**Background**
A toy company sells boxed sets of five small trucks, which children take apart and screw together into one robot. Two retail chains reopen the price every year and ask for fresh colour schemes. The set lacks a fire truck: a tanker that plays as a vehicle and also serves as a limb of the robot.

**Goals**
- A child of three or more can take off the main assemblies with the set's driver.
- The wheels spin however hard their screws are tightened.
- The tank opens at least 90° and stays open. A water cannon on it stays where it is aimed. The cab roof opens at least 50°. Opening either takes no more than 10 N.
- Chassis, wheels and cab also serve a truck with another body. New colours need no new tools.

**Constraints**
- 100,000 trucks a year, at no more than USD 1.60 each ex works.
- Box cell, tank shut: 145 × 85 × 120 mm. Mass: 150 g at most, since the robot carries it on an outstretched joint.
- Joint to the next truck: a plug on the rear centre line, 10.5 mm across and 5.5 mm long, on a 12.5 mm collar, with a set screw in its end.
- Set screws: 7 mm thread, 2.5 mm pitch, 12 mm shank, with a cross recess 7 mm in span, 1.8 mm wide and 2.5 mm deep. They must stand 0.5 N m.
- Loads: 110 N leaning from above, 50 N down on the cab roof, 50 N against the front, 30 N down on the plug, and a 67 N pull on anything that can be gripped.
- ASTM F963. Dry indoor play. No batteries.
- The maker is a toy factory with moulding presses to 350 t, a toolroom, painting, pad printing, ultrasonic welding and hand assembly. Local suppliers offer springs, fasteners, die castings, rubber, wire parts, labels and cartons.

**Design reasoning**

**What a child does to it**

A hard lean is not shared by four wheels. A hand on one tank rail, 16 mm off centre and right over the rear axle, puts (26.75 + 16) / 53.5 = 80% of 110 N on one wheel: 88 N. The 67 N pull matters most where it has leverage: on the plug, the bumper, the roof and the rear of the tank. The driver's 0.5 N m goes into plastic threads.

**Where the truck comes apart**

The cheapest body is a left and a right shell. It loses twice: a roof in another colour would need paint, and another body would need a whole new truck. I stack the truck instead: a closed chassis, a cab and a load deck on it, and a tank on the deck. Two side screws release the tank, so another body can take its place. Every piece has one colour, and a new scheme is a change of resin.

The 40 mm wheels stand 57.5 mm apart. The tank is 61 mm long and its rails end 87 mm above the floor. The cannon rides on the lid, and its screw tops out at 104.2 mm with the lid shut, inside the 120 mm cell.

**Ten screws, no metal nuts**

Brass inserts would mean a million a year, and unscrewing cores make slow, dear moulds. The nuts are therefore moulded so that they draw straight. Where a bore is open at both ends (plug, lid and tank well) it carries one turn of thread. The other seven nuts have two half turns on opposite sides, each under its own window.

At a friction of 0.35, 0.5 N m acts over about 3.2 mm and pulls 160 N. The screw's hollow core, 5 mm outside and 2.8 mm inside, has 13.5 mm², so it sees 12 MPa in plain tension. The half turns also bend it; I estimate 33 MPa in all, against a yield of 45 MPa for ABS. Two ribs in each nut click on flats of the thread, so that a loose screw stays put.

**Wheels that can't be jammed**

A steel axle is strong, but it would need threaded ends or caps before a child could take a wheel off. Hollow stubs on the chassis serve as axle and nut together. The screw seats on the stub's end, not on the wheel, which keeps 0.6 mm of end float. The hub has a 10.4 mm bore on a 10 mm stub, with a 12 mm step behind it.

The 88 N act 10.75 mm outside the chassis wall: 0.95 N m. The stub is open on one side at its root, with a section modulus near 64 mm³, so it sees about 15 MPa. Bulkheads tie opposite stubs together.

The tyre is a hollow PP ring. Rubber would grip better but costs more and weighs more. The rim sits outboard of a ledge in the tyre, so an outward pull on the tyre goes through the rim to the screw. Two small hooks keep the pair together off the truck.

**The plug wants to tear off its plate**

The plug hangs on a plate under the deck, 6.5 mm below the chassis top. Alone, that plate, 18 mm wide and 1.4 mm thick, would see 67 × 6.5 / 5.9 = 74 MPa and fail. Two keels behind it hook over the chassis's rear wall and run on to the deck's screw posts. The bumper has the same trouble and the same cure: two webs hook over the front wall.

**A lid that is hard to lever off**

The lid's 3.4 mm pins snap 0.6 mm under lips in the tank's rails. A hard stop at the open position would turn every push into a lever on those pins. Instead a leaf of the tank's front wall drops into a notch of two cams at 100°. Pushed harder, the lid leaves the notch and swings on until it lies on the cab.

The leaf is 1.5 mm thick and bends 0.8 mm over 13.8 mm: 1.5 × 2200 × 1.5 × 0.8 / 13.8² = 21 MPa. Wire springs would do the same job, but each is another piece to buy and fit. A tongue on the lid catches under the rear edge of the tank's well.

**Aiming the cannon, tipping the roof**

The cannon turns on a stub with twelve flutes, and two pawls in its hub hold it every 30°. Its screw seats on the stub and leaves the hub 0.3 mm free.

The roof slides 2.3 mm sideways onto a 10 mm journal and a 4 mm pin, then one screw keeps it there. A leaf of the cab's back wall brakes it, and it opens 60°. Its left cheek is 1.8 mm thick, because F963 limits round holes of this size in walls under 1.58 mm. The tank's screw holes sit in 1.4 mm walls, so they are slots.

**Resin and moulds**

At this volume everything but four steel screws is injection moulded, from fifteen sets of cavities. ABS serves the shells, leaves and threads for its stiffness and close shrinkage. PP serves the tyres and the ladder, which stands out where fingers hook it. Walls are mostly 1.4 mm, with ribs where loads enter; the mass limit rules out plain thick walls. Slides appear only where a shape won't draw straight, as at windows, stubs, cross bores and some hooks. There is no paint, glue or weld.

**Putting it together**

The cover goes on the tray, then seats and bumper, then the cab, then the deck, whose posts trap the cab's tongue. Four 2.9 × 13 mm tapping screws from below close this stack; dowels keep it in line. The roof slides on. The cannon is screwed to the lid, the lid snapped into the tank top, the ladder pressed in and the tank closed by a screw from below. The tank, the wheels and the plug's screw come last. A child reverses all but the snaps, the ladder and the steel screws. There are no cables.

**Check against the brief**

- **Box cell:** met, at 128.7 × 73.7 × 104.2 mm, with the plug's screw and the wheels' play.
- **Mass:** to be weighed. My first estimate was 115 g, but the ribbed walls bring it to about 132 g. That is still under 150 g.
- **Opening angles:** met, 100° and 60° against 90° and 50°. The hold on the open tank lid, about 20 mN m, is to be tested.
- **Opening force:** to be tested. The catch should let go at about 7 N. That is 6 N at the cannon's drums but nearly 10 N at its pivot, with no margin there, so the barb's 0.6 mm bite must be made smaller before the moulds are ordered. The roof's brake is light, about 10 mN m.
- **Cannon stays aimed:** to be tested, at about 30 mN m.
- **Wheels spin when tight:** met, 0.6 mm of float.
- **Taking apart:** the set's driver frees wheels, tank, cannon and roof, but the torque that turns a screw past its nut's ribs has yet to be worked out and must suit a three-year-old. Steel screws keep chassis, cab and deck together. Whether the cab counts as a main assembly is an open question to the buyer; if it does, it needs play screws.
- **Plug, set screw and driver sizes:** met, all as asked: plug 10.5 × 5.5 mm on a 12.5 mm collar, thread 7 × 2.5 mm on a 12 mm shank, cross 7 × 1.8 × 2.5 mm.
- **Other body, new colours:** met; two side screws free the tank, and each piece is moulded in one colour.
- **0.5 N m on the screws:** to be tested, 33 MPa estimated.
- **110 N lean:** to be tested. The stub sees 15 MPa; the shut lid's ribs see about 30 MPa when the hand is on the cannon.
- **67 N pull:** to be tested. The cab at the roof's screw and the floor of the tank's well each reach about 36 MPa, the thinnest margins among my estimates. A tyre pulled off a loose rim has only the hooks to resist. Their hold, like that of the lid's pins and the ladder, still needs a sum against 67 N.
- **50 N on the roof, 50 N on the front and 30 N on the plug:** to be tested.
- **ASTM F963:** to be tested. The play screws are small parts, so the box needs the warning. The catch tongue stands bare when the lid is open; its tip is rounded.
- **No batteries:** met.
- **Price:** not costed. Resin, press time, moulds, steel screws and hand assembly must be added up against USD 1.60 before the moulds are ordered. Straight-draw nuts, moulded springs, PP tyres and coloured resin serve it.

design.py (build123d, millimetres) builds the pieces and their assembly, and ends with product, the parts list, where each made piece names the folder of its shop programs. Its other words: bodies: what moves as one, the first standing still; joins: how the copies of a body hold; joints: a tree, each at 0 in the pose drawn; holds_by: the pair that keeps a setting, or hand, or load; stops: copies that meet at the end of a range; followers: pushed along until they touch; rolls: how it runs on the floor; order: each copy with the way it comes from, and how far; show: about six seconds of the product at work; comes_out: pulls right out; along: threaded on before the wire is fixed; limbs: a latch, tab or flap that bends as part of its piece; carries: the load of its use; yearly: how many are made in a year; spec: the ratings, loads, sizes and flows of such a product. Part 1 of 2:

FILE: design.py
"""Screw-together fire sprinkler truck, one module of a five-truck robot set. x is to its right, y forward, y = 0 at the rear axle."""
import math

from build123d import *


WALL, RIB = 1.4, 1
DRAFT, CORE_DRAFT = 1, 0.6  # on walls; on pins, bores and ribs
LAP = 1  # how far a feature reaches into the one that it grows from
FAR = 70  # reach of a cut that goes right through
PLAY, SLIT = 0.3, 1.2  # of loose fits; beside springs

# Play screw, common to the five trucks
THREAD_D, ROOT_D, THREAD_PITCH, TURNS, SHANK = 7, 5, 2.5, 5, 12
FLANK, THREAD_GAP, THREAD_START, THREAD_FLAT = 25, 0.9, -1.8, 3.25  # flank angle, width at the root, first groove, flats on the seam
THREAD_CLEAR, BOSS_D = THREAD_D + PLAY, 10.2
# The nuts draw straight out of their moulds: one whole turn in a bore that is open at both ends, else two half turns that face each other
# At 0.5 N m a screw pulls 160 N: with bending, about 33 MPa in its core between two half turns; ABS yields at 45
HALF_TURN_ARC, WHOLE_NUT_ARC, PIP_ARC, NUT_RING, NUT_SWAP = 150, 330, 30, 3.9, 7.55  # a plain ring, then a window on one side and beyond this depth on the other
HALF_TURNS, WHOLE_NUT_TURN = ((2, 180), (3, 0)), 2  # turn and angle of each ridge
GRIP = 0.05  # two ribs in each nut face the screw's flats, and its crests must push each back so far: a loose screw clicks and stays
WHOLE_NUT_WAIST = THREAD_PITCH * (WHOLE_NUT_TURN - 0.5) - THREAD_START
FLANGE_D, FLANGE_T = 12, 1.5
HEX_FLATS, HEAD_H = 9, 4.2
CROSS_SPAN, CROSS_W, CROSS_DEPTH = 7, 1.8, 2.5
SCREW_CORE_D, TIP_T, TIP_CHAMFER = 2.8, 2, 1.1
DIMPLE_D, DIMPLE_DEPTH = 2.5, 0.4

# Steel screws that close the base
TAPPER_D, TAPPER_L, TAPPER_HEAD_D, TAPPER_HEAD_H = 2.9, 13, 5.5, 2.4
PILOT_D, CLEAR_D, POST_D, SINK_D = 2.4, 3.2, 6.6, 6.8
DOWEL_D, DOWEL_FIT, DOWEL_DEPTH = 4.8, 0.2, 1.2  # each post ends in a dowel that stands in the chassis cover
REAR_POSTS, MID_POSTS, NOSE_POSTS = [(0, -12)], [(-7.5, 29), (7.5, 29)], [(0, 74.5)]
POSTS = REAR_POSTS + MID_POSTS + NOSE_POSTS

# Wheels; heights are along the axle, outward from the centre rib
WHEEL_R, WHEELBASE, TRACK = 20, 57.5, 53.5
TYRE_HALF, CENTRE_RIB_HALF = 9.8, 1.8
BAR_R, SHOULDER_R, SHOULDER_Z, SIDEWALL_R = 19.8, 19.5, 7.5, 17.5
BARS, GROOVE_W, GROOVE_DEPTH = 16, 4.2, 1.1
BORE_R, RIM_TOP = 14, 8.6
TYRE_INSIDE_R, RIM_R, RIM_SEAT, LEDGE_R = 17.1, BORE_R - 0.05, 5.6, 12.7
RIM_BARB, RIM_HOOK_T, RIM_HOOK_HALF, RIM_HOOK_END = 0.4, 1.1, 3, 2.4  # two hooks of the rim snap behind the tyre's ledge
RIM_CATCH = RIM_SEAT - WALL - 0.2  # the barbs' faces, with room past the ledge to spring out
RING_R, RING_Z, DISH_R, DISH_Z = 12.5, 7, 8, 2.6
NUTS, NUT_CIRCLE_R, NUT_D, NUT_H = 9, 10.8, 2, 1.2
STUB_D, HUB_BORE, HUB_END = 10, 10.4, -9.3
STUB_STEP, HUB_STEP_Z, HUB_D = 2, 0.2, 15  # behind its ring a wheel's stub is thicker by this step
STUB_END, STUB_STEP_X, STUB_ROOT = TRACK / 2 + DISH_Z + PLAY, TRACK / 2 + HUB_STEP_Z - PLAY, TRACK / 2 + HUB_END - PLAY
AXLES = (0, WHEELBASE)
WHEELS = {"rear right": (1, AXLES[0]), "rear left": (-1, AXLES[0]), "front right": (1, AXLES[1]), "front left": (-1, AXLES[1])}

# Chassis
CHASSIS_HALF, CHASSIS_REAR, CHASSIS_CORNER, CHASSIS_EDGE = 16, -21, 2.5, 0.8
CHASSIS_FRONT = 82.5
CHASSIS_FLOOR, CHASSIS_SEAM, CHASSIS_TOP = 11.5, 25.5, 33
PANEL_HALF, PANEL_FOOT, PANEL_PROUD = 12.5, 14, 0.6
BULKHEAD_T = 1
BULKHEADS = [y + way * (THREAD_CLEAR / 2 + 0.9) for y in AXLES for way in (1, -1)] + sorted({y for _, y in REAR_POSTS + NOSE_POSTS})  # beside the stubs and through the towers
BOX_Y, BOX_L, BOX_FOOT, BOX_X = WHEELBASE / 2, 9, 18, 18.5  # a side box between the wheels
LUG_OFFSET, COVER_LUG_DROP = BULKHEAD_T / 2 + WALL / 2 + 0.1, 2.5
COVER_LUGS = [REAR_POSTS[0][1] + LUG_OFFSET, NOSE_POSTS[0][1] - LUG_OFFSET]  # in the corners between the tray's sides and its outer bulkheads
COVER_WINDOWS, COVER_WINDOW_HALF = ((-1, 24), (38, 48), (56, 69.5)), 12  # they save plastic under the deck and the seats
FRONT_RIB_X = 8.5  # two ribs tie the tray's front wall back beside the bumper's hooks
TAPPER_SEAT = CHASSIS_TOP - 2 * WALL
TONGUE_T = 1.5  # the cab's and the bumper's tongues under the posts
SEAT_PEGS, CAB_PEG, PEG_D, PEG_H = [(-8, 52), (8, 52)], (0, MID_POSTS[0][1]), 2.7, 4

# Deck; side profiles are corners (y, z, radius)
DECK_HALF, DECK_REAR, DECK_FRONT, DECK_TOP, DECK_CORNER, DECK_EDGE = 26.5, -26, 35, 43, 7.5, 1.8
PLINTH_HALF, PLINTH_REAR, PLINTH_TOP, PLINTH_CORNER = 23.5, -23, 46.5, 6.5
GUARD_IN, GUARD_OUT, GUARD_REAR, GUARD_TOP = 25, 30, -20, 46
GUARD = [(GUARD_REAR, CHASSIS_TOP), (22, CHASSIS_TOP), (21.5, 40.5, 3), (16.5, GUARD_TOP, 4), (-14.5, GUARD_TOP, 4), (-19.5, 40.5, 3)]
GUARD_ARCH = [(-18.5, WHEEL_R), (19.5, WHEEL_R), (19, 39.5, 2), (15, 43.5, 2), (-13.5, 43.5, 2), (-17.5, 39.5, 2)]
STEP_X, STEP_PANELS, STEP_PANEL_W, STEP_PANEL_PROUD = 27, (27.5, 32), 3.5, 0.4
STEP = [(15.5, CHASSIS_TOP), (DECK_FRONT, CHASSIS_TOP), (DECK_FRONT - 0.3, 44.5, 1), (27, 44.5, 1), (24, 47, 1), (19.5, 47, 1), (16, 42)]
BOLSTER_HALF, BOLSTER_T, BOLSTER_TOP = 24, 2, 49.5
LAMP_LIP_X, LAMP_LIP_PROUD, LAMP_LIP_H = 18, 0.8, 1.2
SPIGOT_Z, SPIGOT_D, SPIGOT_END = 26.5, 10.5, -34
COLLAR_D, COLLAR_END, HANGER_HALF, HANGER_R = 12.5, -28.5, 9, 7
KEEL_X, KEEL_FOOT, KEEL_HOOK_END, KEEL_HEEL, KEEL_RIB_FOOT = 5.4, 21.5, -15, -3, 41  # two keels behind the hanger hook over the tray's rear wall and run on to the posts
MOUNT_Y, MOUNT_Z, MOUNT_SEAT = -1, 53.5, 23
LUG_IN, LUG_OUT = MOUNT_SEAT - SHANK, MOUNT_SEAT - WALL - 0.2
LUG_FIT, LUG_LEAD_IN = PLAY / 2, 0.4  # between a lug's outer face and the tank's foot, at the foot's mouth

# Cab
CAB_REAR, CAB_HALF, CAB_LEAN, CAB_SHOULDER, NOSE, NOSE_FOOT = DECK_FRONT + PLAY, 25.5, 2.5, 6, 85, 27
CAB_SIDE = [(25, 15), (NOSE + 0.3, 15), (NOSE - 0.5, 52, 11), (72, 55, 20), (62, 54.5, 8), (54, 60.5, 9), (25, 55)]
GLASS_HALF, GLASS_FOOT, GLASS_LEAN, CAB_TOP, PILLAR_R = 21.3, 54, 4, 72, 2.5
SCREEN_FOOT_Y, SCREEN_LEAN = 75.5, 20
SIDE_WINDOW = [(56, 59, 1), (61, 55.5, 1), (70.5, 55.5, 1), (69.5, 62, 8), (66, 70.5, 0.8), (58, 70.5, 2), (56, 68, 2)]
SCREEN_SILL, SCREEN_FLAT = 57, 15.5
SCREEN_TOP, CEILING_REAR, CEILING_RIB_Y, CEILING_RIB_HALF, CEILING_RIB_H = 68.5, 53, 65.5, 16, 2.6  # a ribbed ceiling backs the bars over the windows
SCREEN = [(-18, SCREEN_SILL, 2), (18, SCREEN_SILL, 2), (17, SCREEN_TOP, 2), (-17, SCREEN_TOP, 2)]
WING_OUT, WING_LEAN, WING_EDGE, ARCH_R = 30.5, 2, 4, 22
WING = [(CAB_REAR + 0.6, 15), (82.5, 15), (81.5, 33.5, 12), (72, 45, 16), (44, 46.5, 10), (CAB_REAR + 1.3, 38.5, 8)]
GRILLE_W, GRILLE_BARS, GRILLE_Z, GRILLE_PITCH, GRILLE_BAR_H = 20, 3, 39.5, 2.6, 1.4
LAMP_X, LAMP_D, LAMP_PROUD = 15, 6, 0.8
BACK_WALL_TOP, TONGUE_HALF, TONGUE_END = 63, 12, 25

# Seats and dashboard
SEAT_HALF, SEAT_FOOT, SEAT_TOP, SEAT_LEG_D = 18.5, 43, 61, 5.4
SEAT_SIDE = [(39, 36), (74, 36), (73.5, 55, 1.8), (67, 53.5, 1.8), (66, 50.5, 0.5), (63.5, 50, 1.8), (63, 45.5, 0.5), (58, 45.5, 0.5), (57, 50.5, 2), (47.5, 50, 1.5), (45, SEAT_TOP, 2), (39.5, SEAT_TOP, 2)]
BACK_KEEPER_X, BACK_KEEPER_Z, DASH_KEEPER_HALF, DASH_KEEPER_Y, DASH_KEEPER_Z = -17, SEAT_TOP + PLAY, SCREEN_FLAT, 71.9, 54.8  # the cab holds the seats down
STEERING_AT, STEERING_D, STEERING_FOOT, STEERING_TOP = (-8, 68), 7, 49, 56

# Cab roof
BARREL_Y, BARREL_Z, BARREL_R, CHEEK_OUT = 42.5, 70, 7, 23
BARREL_PLACE = Plane((0, BARREL_Y, BARREL_Z), (0, 1, 0), (1, 0, 0)).location
CHEEK_IN, CHEEK_T = 21, 1.8  # the left cheek is too thick for its round bore to trap a finger (ASTM F963, circular holes)
ROOF_SEAT, ROOF_SWING, ROOF_SLIDE = CHEEK_IN + CHEEK_T + PLAY, 60, 2.3  # the roof slides onto journal and pin from the left
EAR_IN, EAR_OUT, EAR_R, EYE_R, ROOF_PIN_D = 16.6, CHEEK_IN - ROOF_SLIDE - PLAY, 3, 4.2, 4
LEAF_HALF, LEAF_ROOT, LEAF_TOP, LEAF_BEND = 5, 53, 66.6, 3.8  # a leaf of the cab's back wall brakes the roof
CAM_RAMP_R, CAM_RAMP_ANGLE = 6.55, 46  # the ramp on which the leaf, bent by 0.3, holds the roof shut
JOURNAL_FIT = 0.2
CORBEL_FOOT, CORBEL_FRONT, CROSS_RIB_FRONT = 56.5, 40, 41  # the ribs under the boss of the roof's screw
ROOF_HALF, ROOF_FRONT, ROOF_BOW, ROOF_CORNER = 21.3, 72, 1.5, 5.5
ROOF_FOOT, ROOF_TOP, ROOF_RAKE, ROOF_LEAN, ROOF_EDGE = 68.5, 76.5, 4, 9, 4.2
HATCH_HALF, HATCH_REAR, HATCH_FRONT, HATCH_TOP = 8.5, 43, 57, 79.5
HATCH_TEETH, TOOTH_PITCH, TOOTH_W, TOOTH_L = 5, 3.5, 1.8, 2
HATCH_NOTCH_HALF, HATCH_NOTCH, HATCH_NOTCH_DEPTH = 5, 48.5, 1.5
HORN_X, HORN_REAR, HORN_FRONT, HORN_REAR_W, HORN_FRONT_W, HORN_TOP, HORN_H = 13, 51.5, 67.5, 5.5, 8.5, 80.5, 5

# Front bumper
BUMPER_FRONT, BUMPER_BACK, BUMPER_HALF, BUMPER_FOOT, BUMPER_TOP = 90.5, NOSE + 0.2, 28, 18, 35
BUMPER_FACE = [(-BUMPER_HALF, BUMPER_FOOT, 2.5), (BUMPER_HALF, BUMPER_FOOT, 2.5), (BUMPER_HALF, 32, 2.5), (20, BUMPER_TOP, 6), (-20, BUMPER_TOP, 6), (-BUMPER_HALF, 32, 2.5)]
WEB_X, WEB_REAR, BUMPER_TONGUE_HALF = 11, 75.8, 12.5  # two webs under the tongue hook over the tray's front wall

# Tank: oval, with a domed rear; it stays dry
TANK_HALF, TANK_RISE, TANK_DROP, SEAM_Z = 26.3, 22.5, 20.5, 64.5
TANK_REAR, DOME_SAG, TANK_FRONT, TANK_EDGE = -29, 4.5, 32.3, 2
BAND_HALF, BAND_PROUD = 20.5, 0.5
RAIL_IN, RAIL_OUT, RAIL_REAR, RAIL_FRONT, RAIL_TOP = 14, 18, -24, 31, 87
TROUGH_FLOOR, TROUGH_REAR = 80, -21.4
WELL_HALF, WELL_REAR, WELL_FRONT, WELL_FLOOR = 12.5, -8, 25, 60.5
WELL_SIDE = [(WELL_REAR + 0.8, WELL_FLOOR, 2), (19, WELL_FLOOR, 5), (WELL_FRONT - 0.6, 71, 12), (WELL_FRONT + 0.6, 92), (WELL_REAR - 0.5, 92)]
WELL_RIB_X, WELL_RIB_PROUD, WELL_RIB_FOOT, REAR_RIB_PROUD = 7.5, 1.2, 68, 0.8
NOTCH_HALF, NOTCH_REAR, NOTCH_FOOT, NOTCH_LEAD_IN = 3.8, -12.3, 77, 0.7
TIE_Y, TIE_SEAT, TIE_BOSS_TOP = 9, 56, 64  # the screw that ties the halves together
SLOT_STRETCH = 1.4  # the screws' holes in the lower half are oblong, so that they can't trap a finger (ASTM F963, circular holes)
LEDGE_HALF, LEDGE_REAR, LEDGE_TOP, LEDGE_FOOT, LEDGE_CORNER = 16, -35.5, 67.5, 62.5, 3
LOCKER_HALF = 15
PUMP_LOCKER = [(-34.5, SEAM_Z + 4), (-34, 53.5, 1.8), (-26, PLINTH_TOP + 0.5, 2), (-18, PLINTH_TOP + 0.5), (-18, SEAM_Z + 4)]
FIN_IN, FIN_OUT, FIN_LEAN = 5.5, 10, 2
STAIR_REAR, STAIRS, STAIR_RISE, STAIR_RUN, STAIR_TOP = -30.5, 4, 3.8, 1.1, 85
FIN = [(-32.5, LEDGE_FOOT), (-18, LEDGE_FOOT), (-18, STAIR_TOP + 0.2), (-27, STAIR_TOP + 0.2, 2.5), (-31.5, 77.5, 14)]
FIN_CORE = [(-31, SEAM_Z), (-25, SEAM_Z), (-25.3, 79), (-29, 79), (-30.3, 74)]
CUP_D, SEAM_LUGS, SEAM_LUG_L, SEAM_LUG_H, RAIL_CORE_W = 13, (-16, 18.5), 2.6, 1.8, 1.5

# Lid; heights and stations are from its hinge
HINGE_Y, HINGE_Z, LID_OPEN = 27, 84, 100
LID_OVER = 48.5  # pushed past its detent, the lid swings on so far and lies on the cab, so that nothing levers its pins
LID_HALF, LID_L, LID_T, LID_BORDER = RAIL_IN - 0.2, 48, 4, 1.5
LID_CEILING, CHANNEL_CEILING, CHANNEL_HALF, CHANNEL_WIDE = -0.3, 0.4, 6, 10
POCKET_HALF, POCKET_S, POCKET_DEPTH = 2.5, 20, 0.3
EYE_D, EYE_LIP = 3.6, RAIL_IN + 1.2  # a pin lies in a notch of the rail, and its tip snaps under the lip beyond it
PIN_D, PIN_END, PIN_RAMP = EYE_D - 0.2, EYE_LIP + 0.6, 25
TURRET_S, TURRET_BORE = 28.5, 12
TURRET_TOP, CANNON_SEAT, STUB_LEAD_IN, FLUTES, FLUTE_DEPTH, FLUTE_FLANK = 6, 16, 0.45, 12, 0.3, 35
CATCH_FACE, CATCH_T, CATCH_TAPER, CATCH_HALF, CATCH_TIP = 37.1, 1.7, 0.7, 3.3, -8.4  # its face slants back from root to tip
CATCH_WINDOW_HALF, CATCH_WINDOW_L = 4.4, 1.8
CATCH_ROOT, CATCH_BEND = 4.3, 3.8  # the tongue hangs through its window from a bracket on the turret
BITE, BARB_RAMP = 0.6, 32  # the ramp that lets go
STRIKE_S, STRIKE_Z = HINGE_Y - NOTCH_REAR, TROUGH_FLOOR - WALL - HINGE_Z  # the edge that the barb catches under
BARB_S, BARB_Z = STRIKE_S + BITE - 0.1, STRIKE_Z - (BITE - 0.05) / math.tan(math.radians(BARB_RAMP))
LID_RIBS, LID_RIB_TOP, LID_RIB_END = ((5.6, 7), (11, 0)), 4.2, 45.5  # on the lid's outer face: place and first station

# The lid's detent: a leaf of the tank's front wall springs into a notch in two cams on the lid
DETENT_HALF, DETENT_T, DETENT_ROOT, DETENT_PRELOAD, DETENT_BEND = 7, 1.5, 69, 0.25, 3.8
DETENT_WEB_X, DETENT_SILL_Y = 9.4, TANK_FRONT + 0.8  # two webs beside the leaf tie the front wall to the well, and a sill between them stiffens its root
NOSE_R, NOSE_REACH, NOSE_ANGLE = 0.7, 3.95, 18  # the leaf's nose in its notch: its reach from the hinge, and its angle below it
NOSE_Y, NOSE_Z = HINGE_Y + NOSE_REACH * math.cos(math.radians(NOSE_ANGLE)) - DETENT_PRELOAD, HINGE_Z - NOSE_REACH * math.sin(math.radians(NOSE_ANGLE))
LID_CAM_X, LID_CAM_W, LID_CAM_R, LID_CAM_RISE, NOTCH_FLANK = 3, 2, 2.7, 1.1, 32

# Water cannon
# Stations are from its pivot, heights from its centre plane
CANNON_Z = 10
DRUM_Y, DRUM_R, DRUM_IN, DRUM_OUT, DRUM_CAP_R, DRUM_CAP_OUT = -14.5, 4.5, 10, 14.2, 3.6, 14.8
ARM_IN, ARM_OUT, ARM_RISE = 9, 11.3, 3.2  # arms and a web carry the drums and the crossbar
CROSSBAR_Y, CROSSBAR_D, CROSSBAR_RING_D, CROSSBAR_RING_W, CROSSBAR_RING_PITCH = -16, 3.4, 4.2, 1.5, 5.5
PUMP_HALF, PUMP_REAR, PUMP_FRONT, PUMP_RISE, PUMP_CORNER = 10.5, -12, 8, 3.5, 2.5
VALVE_Y, VALVE_R, VALVE_OUT, COCK_Y, COCK_R = -1.5, 3.2, 12.5, -9.5, 1.4
PAD_REAR, PAD_FRONT, PAD_OUT = -7.5, -3.5, 11.6
NOZZLE_X, NOZZLE_R, NOZZLE_NECK = 5.5, 3.2, 12.5
NOZZLE_END, NOZZLE_TIP_R = 20, 2
PAWL_HALF, PAWL_IN, PAWL_T, PAWL_ROOT, PAWL_NOSE_TOP = 2.4, 5.3, 1.1, 4.3, -2.6  # two pawls of the hub click in the lid's flutes
PAWL_PRELOAD, PAWL_BEND = 0.15, 3.2

# Seats of the play screws: z points out of the head, x toward the nut's first window
WHEEL_SCREWS = [Plane((side * STUB_END, y, WHEEL_R), (0, 0, -1), (side, 0, 0)).location for side, y in WHEELS.values()]
MOUNT_SCREWS = [Plane((side * MOUNT_SEAT, MOUNT_Y, MOUNT_Z), (0, 0, 1), (side, 0, 0)).location for side in (1, -1)]
SPIGOT_SCREW = Plane((0, SPIGOT_END, SPIGOT_Z), (0, 0, -1), (0, -1, 0)).location
ROOF_SCREW = Plane((-ROOF_SEAT, BARREL_Y, BARREL_Z), (0, 0, 1), (-1, 0, 0)).location
TIE_SCREW = Plane((0, TIE_Y, TIE_SEAT), (1, 0, 0), (0, 0, -1)).location
CANNON_SCREW = Location((0, -TURRET_S, CANNON_SEAT))  # on the lid

# Nuts: depths of the mouth and the end under the screw's seat
STUB_NUT = 0, STUB_END - CHASSIS_HALF + 2 * LAP
LUG_NUT = MOUNT_SEAT - LUG_OUT, SHANK + PLAY
SPIGOT_NUT = 0, DECK_REAR + WALL - SPIGOT_END + PLAY
ROOF_NUT = 0, SHANK + LAP

# Ladder
LADDER_X, LADDER_RAILS, LADDER_FOOT, LADDER_TOP_X = 27.7, (12.5, 24.5), 52, 18.5
LADDER_BEND_Z, LADDER_BEND_R, LADDER_BEND = 77, 5, 78
LADDER_D, RUNG_D, RUNGS, RUNG_FOOT, RUNG_PITCH = 2.6, 2, 5, 56, 5.2
LADDER_PEGS, LADDER_PEG_D, LADDER_PEG_ROOT, LADDER_PEG_END, LADDER_PRESS = (15.5, 21.5), 2.4, 20.7, 15.3, 0.1  # two pegs under the top bar are pressed into the tank's rail
NECK_HALF, NECK_H, NECK_PLAY, T_HEAD_HALF, T_HEAD_X = 1.25, 2.4, 0.1, 2.6, TANK_HALF - WALL - PLAY  # T-lugs, shut in at the tank's seam


def tan(degrees):
    return math.tan(math.radians(degrees))


def both(shape):
    """A feature of the right side and its twin on the left."""
    return [shape, shape.mirror(Plane.YZ)]


def outline(corners, plane=Plane.XY, inset=0):
    """A sketch through corners (u, v) or (u, v, radius)."""
    with BuildSketch(plane) as sketch:
        Polygon(*[corner[:2] for corner in corners], align=None)
        for u, v, *radius in corners:
            if radius:
                fillet(sketch.vertices().sort_by_distance((u, v, 0))[0], radius[0])
        if inset:
            offset(amount=-inset, kind=Kind.INTERSECTION)
    return sketch.sketch


def across(corners, x0, x1, inset=0):
    """A side profile (y, z), extruded from x0 to x1."""
    with BuildPart() as prism:
        extrude(outline(corners, Plane.YZ.offset(x0), inset), x1 - x0, dir=(1, 0, 0))
    return prism.part


def along(corners, y0, y1):
    """A cross section (x, z), extruded from y0 to y1."""
    with BuildPart() as prism:
        extrude(outline(corners, Plane.XZ.offset(-y0)), y1 - y0, dir=(0, 1, 0))
    return prism.part


def turned(corners):
    """A profile (radius, z), revolved about z."""
    with BuildPart() as solid:
        revolve(outline(corners, Plane.XZ), Axis.Z)
    return solid.part


def flanked(corners, x0, x1, z, lean=DRAFT, edge=0, inset=0):
    """A side profile between flanks that pass x0 and x1 at height z and lean together upward, with their edges rounded."""
    reach = LAP + max(-inset, 0)
    low, high = min(c[1] for c in corners) - reach, max(c[1] for c in corners) + reach
    x0, x1, below, above = x0 + inset, x1 - inset, (z - low) * tan(lean), (high - z) * tan(lean)
    with BuildPart() as solid:
        add(across(corners, x0 - 5, x1 + 5, inset))
        add(along([(x0 - below, low), (x1 + below, low), (x1 - above, high), (x0 + above, high)], -3 * FAR, 3 * FAR), mode=Mode.INTERSECT)
        if edge > inset:
            flanks = solid.faces().sort_by(Axis.X)
            base = solid.faces().sort_by(Axis.Z)[0 if lean > 0 else -1].edges()
            fillet([e for e in flanks[0].edges() + flanks[-1].edges() if e not in base], edge - inset)
    return solid.part


def block(x0, x1, y0, y1, z0, z1, corner=0, edge=0, draft=DRAFT, inset=0):
    """A block that stands on its outline at z0 and tapers toward z1; corner is one radius or (rear, front), edge rounds the end at z1."""
    upward = z1 > z0
    rear, front = [[r - inset] if r > inset + 0.3 else [] for r in (corner if isinstance(corner, tuple) else (corner, corner))]
    x0, x1, y0, y1 = x0 + inset, x1 - inset, y0 + inset, y1 - inset
    with BuildPart() as solid:
        plan = outline([(x0, y0, *rear), (x1, y0, *rear), (x1, y1, *front), (x0, y1, *front)], Plane.XY.offset(z0))
        extrude(plan if upward else -plan.face(), abs(z1 - z0) - inset, taper=draft)
        if edge > inset:
            fillet(solid.faces().sort_by(Axis.Z)[-1 if upward else 0].edges(), edge - inset)
    return solid.part


def slab(z0, z1, y0=-2 * FAR, y1=2 * FAR):
    """All that lies between two heights."""
    return block(-FAR, FAR, y0, y1, z0, z1, draft=0)


def facing(at, way):
    """The place of a round piece whose z axis points that way."""
    return Plane(at, z_dir=way).location


def rod(start, end, d, draft=0, lead_in=0):
    """A round pin or hole, d across at its start."""
    way = Vector(end) - Vector(start)
    tip = d / 2 - way.length * tan(draft)
    nose = [(tip, way.length - lead_in), (tip - lead_in, way.length)] if lead_in else [(tip, way.length)]
    return turned([(0, 0), (d / 2, 0), *nose, (0, way.length)]).moved(facing(start, way))


def helical(section, turn, start, arc):
    """A section (radius, height) swept along a play screw's groove, from the angle start in that turn, counted from the head."""
    with BuildPart() as solid:
        with BuildLine() as path:
            Helix(THREAD_PITCH, THREAD_PITCH * arc / 360, THREAD_D / 2)
        sweep(outline(section, Plane.XZ), path.line, is_frenet=True)
    return solid.part.moved(Location((0, 0, THREAD_START - THREAD_PITCH * (turn - start / 360)), (0, 0, start)))


def groove_section(root, outer, slack=0):
    """The screw's groove, round at its root; with slack on the flank that carries no load, the ridge of a nut."""
    half = lambda r: THREAD_GAP / 2 + (r - ROOT_D / 2) * tan(FLANK)
    return [(outer, -half(outer)), (outer, half(outer) - slack), (root, half(root) - slack, 0.3), (root, -half(root), 0.3)]


def nut_ridge(turn, middle, arc):
    """A ridge of thread about that angle of a bore; in the screw's second turn a short pip takes up the thread's play."""
    root, outer = (ROOT_D + PLAY) / 2, THREAD_CLEAR / 2 + 0.3
    flank = [corner[:2] for corner in groove_section(root + 0.15, outer - 0.1)[1:3]]
    with BuildPart() as ridge:
        add(helical(groove_section(root, outer, PLAY), turn, middle - arc / 2, arc))
        if turn == WHOLE_NUT_TURN:
            add(helical(flank + [(r, 0) for r, _ in reversed(flank)], turn, middle - PIP_ARC / 2, PIP_ARC))
    return ridge.part


def grip_ribs(mouth, end):
    """Two ribs along a bore; twice a turn the screw's crests spring its wall apart on them."""
    crest, wall = THREAD_D / 2 - GRIP, THREAD_CLEAR / 2 + 0.2
    return both(along([(wall, -mouth - 0.3), (crest, -mouth - LAP), (crest, -end), (wall, -end)], -RIB / 2, RIB / 2))


def screw_bore(mouth, end):
    """The plain bore of a play screw between two depths under its seat, with a lead-in."""
    r, lead_in = THREAD_CLEAR / 2, 0.3
    return turned([(0, -mouth), (r + lead_in, -mouth), (r + (end - mouth) * tan(CORE_DRAFT), -mouth - lead_in), (r, -end), (0, -end)])


def nut_window(ring, end):
    """A trough for the screw between two depths under its seat, open toward +x."""
    r, reach = THREAD_CLEAR / 2, 2 * BOSS_D
    wide, lean = r + reach * tan(CORE_DRAFT), tan(CORE_DRAFT)
    with BuildPart() as window:
        with BuildSketch(Plane.XY.offset(-end)):
            with BuildLine():
                ThreePointArc((0, r), (-r, 0), (0, -r))
                Polyline((0, -r), (reach, -wide), (reach, wide), (0, r))
            make_face()
        extrude(amount=end)
        split(bisect_by=Plane((-r, 0, -ring), z_dir=(-lean, 0, 1)), keep=Keep.BOTTOM)
    return window.part


def nut_windows(end):
    """The windows over a nut's two ridges: the first opens toward +x and the second toward -x, and they meet on a slanted face."""
    swap, trough = Plane((0, 0, -NUT_SWAP), z_dir=(tan(3), 0, 1)), nut_window(NUT_RING, end).solid()
    return [trough.split(swap, Keep.TOP), trough.mirror(Plane.YZ).split(swap, Keep.BOTTOM)]


def staggered_nut_room(mouth, end):
    """The bore through a ring, and behind it two troughs whose ridges bear on opposite sides of the screw."""
    with BuildPart() as room:
        add(screw_bore(mouth, NUT_RING))
        add(grip_ribs(mouth, NUT_RING), mode=Mode.SUBTRACT)
        add(nut_windows(end))
        add([nut_ridge(turn, middle, HALF_TURN_ARC) for turn, middle in HALF_TURNS], mode=Mode.SUBTRACT)
    return room.part


def whole_nut_bore(mouth, end):
    """A bore that opens both ways from its one turn of thread."""
    with BuildPart() as bore:
        add(screw_bore(mouth, WHOLE_NUT_WAIST))
        add(rod((0, 0, -WHOLE_NUT_WAIST), (0, 0, -end), THREAD_CLEAR, -CORE_DRAFT))
        add(nut_ridge(WHOLE_NUT_TURN, 180, WHOLE_NUT_ARC), mode=Mode.SUBTRACT)
        add(grip_ribs(mouth, WHOLE_NUT_WAIST + THREAD_PITCH / 2 + 0.15), mode=Mode.SUBTRACT)
    return bore.part


def arch(y, z, r, foot, flat=0.3):
    """A side profile with a round head about (y, z) and flanks that spread down to foot."""
    spread, narrow = (z - foot) * tan(DRAFT), r * tan(DRAFT)
    return [(y - r - spread, foot), (y + r + spread, foot), (y + r - narrow, z + r, r - flat), (y - r + narrow, z + r, r - flat)]


def posts(places, foot, top):
    """Screw posts whose shoulders stand at foot, with a dowel under each."""
    r, dowel, end = POST_D / 2, DOWEL_D / 2, CHASSIS_TOP - DOWEL_DEPTH
    post = turned([(0, end), (dowel - 0.3, end), (dowel, end + 0.3), (dowel, foot), (r, foot), (r + (top - foot) * tan(CORE_DRAFT), top), (0, top)])
    return [post.moved(Location(place)) for place in places]


def pilots(places, top):
    """The holes in which the steel screws cut their threads, with a lead-in."""
    r, mouth = PILOT_D / 2, CHASSIS_TOP - DOWEL_DEPTH
    pilot = turned([(0, mouth), (r + 0.3, mouth), (r, mouth + 0.6), (r - (top - mouth) * tan(CORE_DRAFT), top), (0, top)])
    return [pilot.moved(Location(place)) for place in places]


def clearance_holes(places, d=CLEAR_D):
    return [rod((x, y, CHASSIS_SEAM), (x, y, DECK_TOP), d) for x, y in places]


def wall_hook(wall_y, foot):
    """The gap in a web that hooks over an end wall of the tray, between the faces wall_y; it widens downward as a lead-in."""
    rear, front, top = wall_y[0] - 0.1, wall_y[1] + 0.1, CHASSIS_SEAM + 0.1
    return across([(rear, top), (front, top), (front + 0.1, foot + LAP), (front + 0.6, foot - LAP), (rear - 0.6, foot - LAP), (rear - 0.1, foot + LAP)], -CHASSIS_HALF, CHASSIS_HALF)


def cover_slots():
    """They let the deck's keels and the bumper's webs down onto the tray's end walls."""
    half, top, foot = WALL / 2 + 0.5, CHASSIS_TOP + 0.1, CHASSIS_SEAM - 0.1
    return both(block(KEEL_X - half, KEEL_X + half, CHASSIS_REAR - LAP, KEEL_HOOK_END + 0.5, top, foot)) + both(block(WEB_X - half, WEB_X + half, WEB_REAR - 0.4, CHASSIS_FRONT + LAP, top, foot))


def make_play_screw():
    """Hexagon head on a flange, with a cross recess; the shank is cored from the head."""
    r = THREAD_D / 2
    with BuildPart() as screw:
        add(turned([(0, -SHANK), (r - TIP_CHAMFER, -SHANK), (r, TIP_CHAMFER - SHANK), (r, 0), (FLANGE_D / 2, 0), (FLANGE_D / 2, FLANGE_T, 0.5), (0, FLANGE_T)]))
        for turn in range(1, TURNS + 1):
            add(helical(groove_section(ROOT_D / 2, r + 0.2), turn, 0, 360), mode=Mode.SUBTRACT)
        add(both(block(THREAD_FLAT, FLANGE_D, -r, r, -SHANK, -0.5, draft=0)), mode=Mode.SUBTRACT)
        with BuildSketch(Plane.XY.offset(FLANGE_T)):
            RegularPolygon(HEX_FLATS / 2, 6, major_radius=False)
        extrude(amount=HEAD_H - FLANGE_T, taper=DRAFT)
        fillet(screw.faces().sort_by(Axis.Z)[-1].edges(), 0.5)
        with BuildSketch(Plane.XY.offset(HEAD_H)):
            Rectangle(CROSS_SPAN, CROSS_W)
            Rectangle(CROSS_W, CROSS_SPAN)
        extrude(amount=-CROSS_DEPTH, taper=DRAFT, mode=Mode.SUBTRACT)
        add(rod((0, 0, HEAD_H), (0, 0, TIP_T - SHANK), SCREW_CORE_D, CORE_DRAFT), mode=Mode.SUBTRACT)
        add(rod((0, 0, -SHANK), (0, 0, DIMPLE_DEPTH - SHANK), DIMPLE_D, 45), mode=Mode.SUBTRACT)
    return screw.part


def make_tapping_screw():
    """Pan head screw for plastics."""
    r, head = TAPPER_D / 2, TAPPER_HEAD_D / 2
    with BuildPart() as screw:
        add(turned([(0, -TAPPER_L), (0.3, -TAPPER_L), (r, 2.3 - TAPPER_L), (r, 0), (head, 0), (head, 1.4), (1.8, TAPPER_HEAD_H), (0, TAPPER_HEAD_H)]))
        with BuildSketch(Plane.XY.offset(TAPPER_HEAD_H)):
            Rectangle(3, 0.7)
            Rectangle(0.7, 3)
        extrude(amount=-1.4, mode=Mode.SUBTRACT)
    return screw.part


def tyre_casing(depth=0):
    """The tyre's outside over its bars, or at the floor of grooves of that depth."""
    crown, shoulder, rib_edge = BAR_R - depth, SHOULDER_R - depth, WHEEL_R - 0.1
    inner_edge, sidewall = TYRE_INSIDE_R + WALL - 0.4 * depth, TYRE_HALF - 0.8 * depth
    return turned([(0, -TYRE_HALF), (inner_edge, -TYRE_HALF), (shoulder + 0.1, -SHOULDER_Z), (crown, -CENTRE_RIB_HALF), (rib_edge, -CENTRE_RIB_HALF), (WHEEL_R, 0),
                   (rib_edge, CENTRE_RIB_HALF), (crown, CENTRE_RIB_HALF), (shoulder, SHOULDER_Z - 0.6 * depth), (SIDEWALL_R, sidewall), (0, sidewall)])


def make_tyre():
    """A hollow ring with a centre rib and staggered bars; the rim sits on a ledge in its bore."""
    seat_wall, ceiling = BORE_R + 1.2, SHOULDER_Z - 0.3
    hollow = [(0, -TYRE_HALF), (TYRE_INSIDE_R, -TYRE_HALF), (TYRE_INSIDE_R - 0.2, ceiling), (seat_wall + 0.1, ceiling), (seat_wall, RIM_SEAT - WALL), (0, RIM_SEAT - WALL)]
    rim_seat = [(0, 0), (LEDGE_R, 0), (LEDGE_R, RIM_SEAT - 0.3), (LEDGE_R + 0.3, RIM_SEAT), (BORE_R, RIM_SEAT), (BORE_R + 0.05, TYRE_HALF - 0.4), (BORE_R + 0.4, TYRE_HALF), (0, TYRE_HALF)]
    with BuildPart() as grooves:
        for way, stagger in ((1, 0), (-1, 180 / BARS)):
            with BuildSketch(Plane.XY.offset(way * CENTRE_RIB_HALF)):
                with PolarLocations(BAR_R - GROOVE_DEPTH / 2, BARS, stagger):
                    Rectangle(5, GROOVE_W)
            extrude(amount=way * TYRE_HALF, taper=-DRAFT)
        add(tyre_casing(GROOVE_DEPTH), mode=Mode.SUBTRACT)
    with BuildPart() as tyre:
        add(tyre_casing())
        add(grooves.part, mode=Mode.SUBTRACT)
        add(turned(hollow), mode=Mode.SUBTRACT)
        add(turned(rim_seat), mode=Mode.SUBTRACT)
    return tyre.part


def make_rim():
    """A dish with a ring of dummy nuts, on a hub that runs on the chassis's stub."""
    bore, wide, hub, step = HUB_BORE / 2, (HUB_BORE + STUB_STEP) / 2, HUB_D / 2, HUB_STEP_Z
    face = [(bore, DISH_Z), (DISH_R - 0.2, DISH_Z, 0.6), (DISH_R, RING_Z, 0.6), (RING_R - 0.2, RING_Z), (RING_R, RIM_TOP, 0.5), (RIM_R, RIM_TOP)]
    back = [(RIM_R, RIM_SEAT + 0.5), (RIM_R - 0.4, RIM_SEAT), (DISH_R + WALL, RIM_SEAT), (DISH_R + WALL - 0.2, DISH_Z - WALL, 1.5),
            (hub + 0.12, DISH_Z - WALL), (hub, HUB_END), (wide + 0.35, HUB_END), (wide + 0.1, HUB_END + 0.3), (wide, step), (bore + 0.3, step), (bore, step + 0.3)]
    shank, catch = LEDGE_R - 0.05, RIM_CATCH
    hook = [(shank - RIM_HOOK_T - 0.1, RIM_SEAT), (shank, RIM_SEAT), (shank, catch), (LEDGE_R + RIM_BARB, catch), (LEDGE_R + RIM_BARB, catch - 0.3), (shank - 0.2, RIM_HOOK_END), (shank - RIM_HOOK_T, RIM_HOOK_END)]
    with BuildPart() as rim:
        add(turned(face + back))
        add(turned(hook) & block(-RIM_HOOK_HALF, RIM_HOOK_HALF, -FAR, FAR, RIM_SEAT, 0))
        with PolarLocations(NUT_CIRCLE_R, NUTS):
            add(turned([(0, RING_Z), (NUT_D / 2, RING_Z), (NUT_D / 2 - 0.05, RING_Z + NUT_H, 0.8), (0, RING_Z + NUT_H)]))
    return rim.part


def chassis_shell(end, inset=0):
    """The tray's or the cover's outside from the seam to its end, or the room in it."""
    x, y0, y1, c, upward = CHASSIS_HALF, CHASSIS_REAR, CHASSIS_FRONT, CHASSIS_CORNER, end > CHASSIS_SEAM
    plan = outline([(c - x, y0), (x - c, y0), (x, y0 + c), (x, y1 - c), (x - c, y1), (c - x, y1), (-x, y1 - c), (-x, y0 + c)], Plane.XY.offset(CHASSIS_SEAM), inset)
    with BuildPart() as shell:
        extrude(plan if upward else -plan.face(), abs(end - CHASSIS_SEAM) - inset, taper=DRAFT)
        if not inset:
            chamfer(shell.faces().sort_by(Axis.Z)[-1 if upward else 0].edges(), CHASSIS_EDGE)
    return shell.part


def side_box_core():
    half = BOX_L / 2 - WALL
    return block(CHASSIS_HALF, CHASSIS_HALF + SLIT, BOX_Y - half, BOX_Y + half, CHASSIS_SEAM, BOX_FOOT + 2, draft=CORE_DRAFT)


def screw_sinks(grow=0):
    """The pockets in which the steel screws sit, or the towers round them."""
    return [rod((x, y, CHASSIS_FLOOR), (x, y, TAPPER_SEAT + grow), SINK_D + 2 * grow, DRAFT) for x, y in POSTS]


def bulkhead(y, half, top, foot):
    """A rib across a shell, thicker toward its foot."""
    t, root = BULKHEAD_T / 2, BULKHEAD_T / 2 + abs(top - foot) * tan(CORE_DRAFT)
    return across([(y - root, foot), (y + root, foot), (y + t, top), (y - t, top)], -half, half)


def make_chassis_tray():
    """Carries the four threaded wheel stubs, tied in pairs by bulkheads, and the towers of the steel screws."""
    stub_in = CHASSIS_HALF - LAP
    with BuildPart() as tray:
        add(chassis_shell(CHASSIS_FLOOR))
        add(block(-PANEL_HALF, PANEL_HALF, CHASSIS_REAR - PANEL_PROUD, CHASSIS_REAR + LAP, CHASSIS_SEAM, PANEL_FOOT, edge=0.4))
        add(both(block(CHASSIS_HALF - 5, BOX_X, BOX_Y - BOX_L / 2, BOX_Y + BOX_L / 2, CHASSIS_SEAM, BOX_FOOT, 2, 1.8)))
        for y in AXLES:  # stubs, and root ribs on which the hubs bear
            add(both(rod((STUB_END, y, WHEEL_R), (stub_in, y, WHEEL_R), STUB_D, -CORE_DRAFT)))
            add(both(rod((stub_in, y, WHEEL_R), (STUB_STEP_X, y, WHEEL_R), STUB_D + STUB_STEP + 0.2, CORE_DRAFT, 0.4)))
            add(both(block(stub_in, STUB_ROOT, y - HUB_D / 2, y + HUB_D / 2, WHEEL_R - RIB / 2, WHEEL_R + RIB / 2, draft=0)))
        add(chassis_shell(CHASSIS_FLOOR, WALL), mode=Mode.SUBTRACT)
        add(both(side_box_core()), mode=Mode.SUBTRACT)
        add(screw_sinks(WALL))
        for y in BULKHEADS:
            add(bulkhead(y, CHASSIS_HALF - WALL / 2, CHASSIS_SEAM - PLAY, CHASSIS_FLOOR + LAP))
        add(both(block(FRONT_RIB_X - RIB / 2, FRONT_RIB_X + RIB / 2, NOSE_POSTS[0][1], CHASSIS_FRONT - LAP, CHASSIS_SEAM - PLAY, CHASSIS_FLOOR + LAP, draft=-CORE_DRAFT)))
        add(screw_sinks(), mode=Mode.SUBTRACT)
        add(clearance_holes(POSTS), mode=Mode.SUBTRACT)
        for seat in WHEEL_SCREWS:
            add(staggered_nut_room(*STUB_NUT).moved(seat), mode=Mode.SUBTRACT)
    return tray.part


def make_chassis_cover():
    """Closes the tray, in which four lugs locate it both ways; its holes and pegs locate the deck, the cab and the seats."""
    inside, root, tip, half = CHASSIS_HALF - WALL, CHASSIS_TOP - LAP, CHASSIS_SEAM - COVER_LUG_DROP, WALL / 2
    lug = [(inside - 3, root), (inside + 0.5, root), (inside + 0.5, CHASSIS_SEAM), (inside - 0.1, CHASSIS_SEAM), (inside - 0.5, tip), (inside - 2.5, tip)]
    with BuildPart() as cover:
        add(chassis_shell(CHASSIS_TOP))
        add(chassis_shell(CHASSIS_TOP, WALL), mode=Mode.SUBTRACT)
        for y in COVER_LUGS:
            edge_on = [(y - half - 0.08, root), (y + half + 0.08, root), (y + half, tip + LAP), (y + half - 0.3, tip), (y - half + 0.3, tip), (y - half, tip + LAP)]
            add(both(along(lug, y - RIB, y + RIB) & across(edge_on, 0, FAR)))
        add([rod((x, y, CHASSIS_TOP), (x, y, CHASSIS_TOP + PEG_H), PEG_D, lead_in=0.4) for x, y in [*SEAT_PEGS, CAB_PEG]])
        add(clearance_holes(POSTS, DOWEL_D + DOWEL_FIT), mode=Mode.SUBTRACT)
        add(cover_slots(), mode=Mode.SUBTRACT)
        add([block(-COVER_WINDOW_HALF, COVER_WINDOW_HALF, rear, front, CHASSIS_TOP, CHASSIS_TOP - 2 * WALL, 2) for rear, front in COVER_WINDOWS], mode=Mode.SUBTRACT)
    return cover.part


def deck_body(inset=0):
    """The load bed with the tank's plinth on it, or the room under them."""
    with BuildPart() as body:
        add(block(-DECK_HALF, DECK_HALF, DECK_REAR, DECK_FRONT, CHASSIS_TOP, DECK_TOP, (DECK_CORNER, 0), inset=inset))
        if not inset:
            fillet(body.faces().sort_by(Axis.Z)[-1].edges().sort_by(Axis.Y)[:-1], DECK_EDGE)
        add(block(-PLINTH_HALF, PLINTH_HALF, PLINTH_REAR, DECK_FRONT - 0.5, DECK_TOP - 3, PLINTH_TOP, (PLINTH_CORNER, 2.5), DECK_EDGE, inset=inset))
    return body.part


def wheel_well():
    """Opens the deck's side wall over the rear tyre."""
    with BuildPart() as well:
        add(across(GUARD_ARCH, PLINTH_HALF - LAP, GUARD_OUT))
        add(slab(0, DECK_TOP - WALL), mode=Mode.INTERSECT)
    return well.part


def mount_lug():
    """Takes a side screw of the tank; its outer face is square to the screw."""
    with BuildPart() as lug:
        add(flanked(arch(MOUNT_Y, MOUNT_Z, BOSS_D / 2, PLINTH_TOP - LAP), LUG_IN, DECK_HALF, PLINTH_TOP))
        split(bisect_by=Plane.YZ.offset(LUG_OUT), keep=Keep.BOTTOM)
    return lug.part


def deck_pockets():
    """They core out the lugs and the front steps from below, and let the cab's tongue in."""
    half = THREAD_CLEAR / 2 - PLAY
    under_lug = block(MOUNT_SEAT - NUT_SWAP - LAP, LUG_OUT - WALL, MOUNT_Y - half, MOUNT_Y + half, DECK_TOP, MOUNT_Z - BOSS_D / 2)
    under_step = block(PLINTH_HALF - 3, DECK_HALF - WALL - 0.3, 19.5, 24.5, DECK_TOP - 3, PLINTH_TOP - WALL - 0.3)
    notch = block(-TONGUE_HALF - PLAY, TONGUE_HALF + PLAY, DECK_FRONT - 3, DECK_FRONT + LAP, CHASSIS_TOP, CHASSIS_TOP + TONGUE_T + 0.1)
    return [*both(under_lug), *both(under_step), notch]


def keel():
    """Leads the spigot's loads from the hanger into the chassis and the deck's posts."""
    rear, front, top = DECK_REAR + WALL / 2, MID_POSTS[0][1] - LAP, PLINTH_TOP - WALL / 2
    side = [(rear, KEEL_FOOT), (KEEL_HOOK_END - 0.5, KEEL_FOOT, 0.8), (KEEL_HOOK_END, CHASSIS_TOP), (KEEL_HEEL, CHASSIS_TOP), (KEEL_HEEL + 14, KEEL_RIB_FOOT, 5), (front, KEEL_RIB_FOOT),
            (front, top), (PLINTH_REAR + WALL, top), (PLINTH_REAR + WALL, DECK_TOP - WALL / 2), (rear + 0.3, DECK_TOP - LAP)]
    with BuildPart() as web:
        add(flanked(side, KEEL_X - WALL / 2, KEEL_X + WALL / 2, CHASSIS_SEAM, -CORE_DRAFT))
        add(wall_hook((CHASSIS_REAR - PANEL_PROUD, CHASSIS_REAR + WALL), KEEL_FOOT), mode=Mode.SUBTRACT)
    return web.part


def make_deck():
    """Load bed, rear bumper and mudguards, with the tank's lugs and the spigot by which the truck joins the robot."""
    hanger_foot, hanger_back = SPIGOT_Z - HANGER_R, DECK_REAR + WALL
    spigot = lambda y: (0, y, SPIGOT_Z)
    with BuildPart() as lamp_lips:
        add(block(-DECK_HALF - LAMP_LIP_PROUD, DECK_HALF + LAMP_LIP_PROUD, DECK_REAR - LAMP_LIP_PROUD, GUARD_REAR + 6, CHASSIS_TOP, CHASSIS_TOP + LAMP_LIP_H, (DECK_CORNER + LAMP_LIP_PROUD, 0), 0.5))
        add(block(-LAMP_LIP_X, LAMP_LIP_X, -FAR, FAR, 0, FAR, draft=0), mode=Mode.SUBTRACT)
    with BuildPart() as hanger:
        add(along([(-HANGER_HALF, CHASSIS_TOP), (HANGER_HALF, CHASSIS_TOP), (HANGER_R - 1, hanger_foot, HANGER_R - 0.3), (1 - HANGER_R, hanger_foot, HANGER_R - 0.3)], DECK_REAR, hanger_back))
        add(across([(hanger_back, CHASSIS_TOP), (0, CHASSIS_TOP), (0, 0), (hanger_back - CHASSIS_TOP * tan(CORE_DRAFT), 0)], -FAR, FAR), mode=Mode.SUBTRACT)
    with BuildPart() as deck:
        add(deck_body())
        add(lamp_lips.part)
        add(both(flanked(GUARD, GUARD_IN, GUARD_OUT, CHASSIS_TOP, edge=0.8)))
        add(both(flanked(STEP, PLINTH_HALF - LAP, STEP_X, CHASSIS_TOP, edge=0.5)))
        for y in STEP_PANELS:
            add(both(block(STEP_X - WALL, STEP_X + STEP_PANEL_PROUD, y - STEP_PANEL_W / 2, y + STEP_PANEL_W / 2, CHASSIS_TOP, DECK_TOP)))
        add(block(-BOLSTER_HALF, BOLSTER_HALF, DECK_FRONT - BOLSTER_T - PLAY, DECK_FRONT - PLAY, DECK_TOP, BOLSTER_TOP, edge=0.7))
        add(both(mount_lug()))
        add(deck_body(WALL), mode=Mode.SUBTRACT)
        add(both(across(GUARD_ARCH, GUARD_IN + WALL, FAR)), mode=Mode.SUBTRACT)
        add(both(wheel_well()), mode=Mode.SUBTRACT)
        add(deck_pockets(), mode=Mode.SUBTRACT)
        add(hanger.part)
        add(both(keel()))
        add(bulkhead(REAR_POSTS[0][1], KEEL_X, CHASSIS_TOP, PLINTH_TOP - LAP))
        add(rod(spigot(DECK_REAR), spigot(COLLAR_END), COLLAR_D, DRAFT, 0.4))
        add(rod(spigot(COLLAR_END), spigot(SPIGOT_END), SPIGOT_D, DRAFT, 0.3))
        add(posts(REAR_POSTS, CHASSIS_TOP, PLINTH_TOP - LAP) + posts(MID_POSTS, CHASSIS_TOP + TONGUE_T, PLINTH_TOP - LAP))
        for x, y in MID_POSTS:  # ribs tie these to the front wall
            add(block(x - RIB, x + RIB, y, DECK_FRONT - LAP, CHASSIS_TOP + TONGUE_T + PLAY, PLINTH_TOP - LAP - PLAY, draft=-CORE_DRAFT))
        add(pilots(REAR_POSTS + MID_POSTS, PLINTH_TOP - WALL), mode=Mode.SUBTRACT)
        add(whole_nut_bore(*SPIGOT_NUT).moved(SPIGOT_SCREW), mode=Mode.SUBTRACT)
        for seat in MOUNT_SCREWS:
            add(staggered_nut_room(*LUG_NUT).moved(seat), mode=Mode.SUBTRACT)
    return deck.part

def glasshouse(inset=0):
    plans = []
    for z in (GLASS_FOOT - 5, CAB_TOP):
        x = GLASS_HALF - (z - GLASS_FOOT) * tan(GLASS_LEAN) - inset
        y = SCREEN_FOOT_Y - (z - GLASS_FOOT) * tan(SCREEN_LEAN) - inset * math.hypot(1, tan(SCREEN_LEAN))
        plans.append(outline([(-x, TONGUE_END), (x, TONGUE_END), (x, y, PILLAR_R - inset), (-x, y, PILLAR_R - inset)], Plane.XY.offset(z)))
    with BuildPart() as house:
        loft(plans, ruled=True)
    return house.part


def cab_body(inset=0):
    """Bonnet and doors, the glasshouse and the front wings as one outside, or the room in them."""
    back = lambda z: (CAB_REAR + inset + (z - CHASSIS_TOP) * tan(DRAFT), z)
    with BuildPart() as body:
        add(flanked(CAB_SIDE, -CAB_HALF, CAB_HALF, CHASSIS_TOP, CAB_LEAN, CAB_SHOULDER, inset))
        add(glasshouse(inset))
        add(across([(0, 0), back(0), back(RAIL_TOP), (0, RAIL_TOP)], -FAR, FAR), mode=Mode.SUBTRACT)
        add(flanked(WING, -WING_OUT, WING_OUT, CHASSIS_TOP, WING_LEAN, WING_EDGE, inset))
    return body.part


def under_cab():
    """All below the cab's sills and wheel arches."""
    with BuildPart() as under:
        add(across([(-FAR, -FAR), (2 * FAR, -FAR), (2 * FAR, NOSE_FOOT), (WHEELBASE, NOSE_FOOT), (WHEELBASE, CHASSIS_TOP), (-FAR, CHASSIS_TOP)], -FAR, FAR))
        add(rod((-FAR, WHEELBASE, WHEEL_R), (FAR, WHEELBASE, WHEEL_R), 2 * ARCH_R))
    return under.part


def windscreen():
    """The opening; its top edge is square to the leaning screen, so that it isn't sharp."""
    y, z = SCREEN_FOOT_Y - (SCREEN_TOP - GLASS_FOOT) * tan(SCREEN_LEAN) - WALL - 0.3, SCREEN_TOP - 0.2
    top = z + 2 * WALL * tan(SCREEN_LEAN)
    with BuildPart() as opening:
        add(along(SCREEN, SCREEN_FOOT_Y - 10, 2 * FAR))
        add(across([(y, z - LAP), (2 * FAR, z - LAP), (2 * FAR, top), (y + 2 * WALL, top), (y, z)], -SCREEN_FLAT, SCREEN_FLAT))
    return opening.part


def barrel_room():
    """What the roof's barrel sweeps behind its axis; its lower face is the roof's stop."""
    reach = (BARREL_Z - BACK_WALL_TOP) / tan(ROOF_SWING)
    return across([(TONGUE_END, BACK_WALL_TOP), (BARREL_Y - reach, BACK_WALL_TOP), (BARREL_Y, BARREL_Z), (BARREL_Y, CAB_TOP + LAP), (TONGUE_END, CAB_TOP + LAP)], -FAR, FAR)


def bumper_notch():
    return block(-BUMPER_TONGUE_HALF - PLAY, BUMPER_TONGUE_HALF + PLAY, NOSE - 3, NOSE + LAP, NOSE_FOOT, CHASSIS_TOP + TONGUE_T + PLAY)


def cheek_way():
    """Lets the roof's right cheek past when the roof is put on."""
    r, top = BARREL_R + PLAY, CAB_TOP + LAP
    return across([(BARREL_Y - r, top), (BARREL_Y - r, BARREL_Z - r, r - 0.1), (BARREL_Y + r, BARREL_Z - r, r - 0.1), (BARREL_Y + r, top)], EAR_OUT, FAR)


def leaf_slits():
    return both(block(LEAF_HALF - 0.2, LEAF_HALF + SLIT + 0.2, CAB_REAR - LAP, CAB_REAR + 3, LEAF_TOP + LAP, LEAF_ROOT))


def roof_boss_ribs(boss_end):
    """They brace the boss of the roof's screw: a corbel from the back wall, which also keeps the seats down, a cross rib from the side wall, and a web to the ceiling."""
    side, back = (CAB_TOP - GLASS_FOOT) * tan(GLASS_LEAN) + WALL / 2 - GLASS_HALF, CAB_REAR + WALL
    front, top = BARREL_Y + 3, BARREL_Z - 3
    corbel = [(back, CORBEL_FOOT), (CORBEL_FRONT, BACK_KEEPER_Z), (front - 0.1, BACK_KEEPER_Z), (front, top), (back, top)]
    return [flanked(corbel, BACK_KEEPER_X - WALL / 2, BACK_KEEPER_X + WALL / 2, BACK_KEEPER_Z, -CORE_DRAFT),
            block(side - LAP / 2, BACK_KEEPER_X, back, CROSS_RIB_FRONT, top, BACK_KEEPER_Z),
            block(side, boss_end, BARREL_Y + THREAD_CLEAR / 2 + PLAY, CEILING_REAR + LAP, BARREL_Z, CAB_TOP, draft=0)]


def make_cab():
    """Open windows under a ceiling, front wings, a tongue under the deck's posts, and the roof's journal, pin and brake leaf."""
    boss_end, ear_front, boss = SHANK - ROOF_SEAT, BARREL_Y + BARREL_R + PLAY + WALL, BOSS_D / 2
    axis = lambda x: (x, BARREL_Y, BARREL_Z)
    back = lambda z, depth=0: (CAB_REAR + depth + (z - CHASSIS_TOP) * tan(DRAFT), z)
    ear = [(CAB_REAR, BACK_KEEPER_Z), (ear_front, BACK_KEEPER_Z, BARREL_R), (ear_front + 0.2, CAB_TOP), (CAB_REAR, CAB_TOP)]
    with BuildPart() as inner_features:  # the nose post, the ceiling, and the sill that keeps the dashboard down
        add(posts(NOSE_POSTS, CHASSIS_TOP + TONGUE_T, BACK_WALL_TOP))
        add(slab(CAB_TOP - WALL, CAB_TOP, CEILING_REAR))
        add(block(-DASH_KEEPER_HALF, DASH_KEEPER_HALF, DASH_KEEPER_Y, SCREEN_FOOT_Y, DASH_KEEPER_Z, SCREEN_SILL, draft=0))
        add(cab_body(WALL / 2), mode=Mode.INTERSECT)
    with BuildPart() as right_ear:
        add(flanked(ear, EAR_IN, CAB_HALF, BARREL_Z, -CORE_DRAFT))
        add(cab_body(), mode=Mode.INTERSECT)
        split(bisect_by=Plane.YZ.offset(GLASS_HALF - WALL), keep=Keep.BOTTOM)
    with BuildPart() as cab:
        add(cab_body())
        with BuildSketch(Plane.XZ.offset(LAP - NOSE)):  # grille and headlamps
            with Locations((0, GRILLE_Z)):
                with GridLocations(0, GRILLE_PITCH, 1, GRILLE_BARS):
                    SlotOverall(GRILLE_W, GRILLE_BAR_H)
                with GridLocations(2 * LAMP_X, 0, 2, 1):
                    Circle(LAMP_D / 2)
        extrude(amount=-LAP - LAMP_PROUD)
        add(cab_body(WALL), mode=Mode.SUBTRACT)
        add(under_cab(), mode=Mode.SUBTRACT)
        add([inner_features.part, right_ear.part])
        add(roof_boss_ribs(boss_end))
        add(block(-CEILING_RIB_HALF, CEILING_RIB_HALF, CEILING_RIB_Y - WALL / 2, CEILING_RIB_Y + WALL / 2, CAB_TOP, CAB_TOP + CEILING_RIB_H, edge=0.4))
        add(across(SIDE_WINDOW, -FAR, FAR), mode=Mode.SUBTRACT)
        add(windscreen(), mode=Mode.SUBTRACT)
        add(barrel_room(), mode=Mode.SUBTRACT)
        add(cheek_way(), mode=Mode.SUBTRACT)
        add(rod(axis(EAR_IN), axis(EAR_OUT), 2 * EAR_R))
        add(rod(axis(EAR_IN), axis(EAR_IN - WALL - PLAY - 0.1), ROOF_PIN_D, lead_in=0.3))
        add(turned([(0, -ROOF_SEAT), (STUB_D / 2 - 0.3, -ROOF_SEAT), (STUB_D / 2, 0.3 - ROOF_SEAT), (STUB_D / 2, PLAY - CHEEK_IN), (boss, PLAY - CHEEK_IN), (boss, boss_end), (0, boss_end + 0.6)]).moved(BARREL_PLACE))
        add(staggered_nut_room(*ROOF_NUT).moved(ROOF_SCREW), mode=Mode.SUBTRACT)
        add(across([back(LEAF_ROOT), back(LEAF_ROOT, WALL), (*back(LEAF_TOP, WALL), 0.6), back(LEAF_TOP)], -LEAF_HALF - 0.5, LEAF_HALF + 0.5))
        add(leaf_slits(), mode=Mode.SUBTRACT)
        add(block(-TONGUE_HALF, TONGUE_HALF, TONGUE_END, CAB_REAR + LAP, CHASSIS_TOP, CHASSIS_TOP + TONGUE_T, (3, 0)))
        add(clearance_holes(MID_POSTS, DOWEL_D + PLAY) + clearance_holes([CAB_PEG], PEG_D + DOWEL_FIT), mode=Mode.SUBTRACT)
        add(pilots(NOSE_POSTS, GLASS_FOOT - LAP), mode=Mode.SUBTRACT)
        add(bumper_notch(), mode=Mode.SUBTRACT)
    return cab.part


def seat_body(inset=0):
    with BuildPart() as body:
        add(flanked(SEAT_SIDE, -SEAT_HALF, SEAT_HALF, SEAT_FOOT, inset=inset))
        add(slab(0, SEAT_FOOT), mode=Mode.SUBTRACT)
    return body.part


def post_notch():
    """The dashboard's way round the cab's front post."""
    half = POST_D / 2 + 0.6
    return block(-half, half, NOSE_POSTS[0][1] - half, NOSE, GLASS_FOOT + 2, SEAT_FOOT, (2, 0))
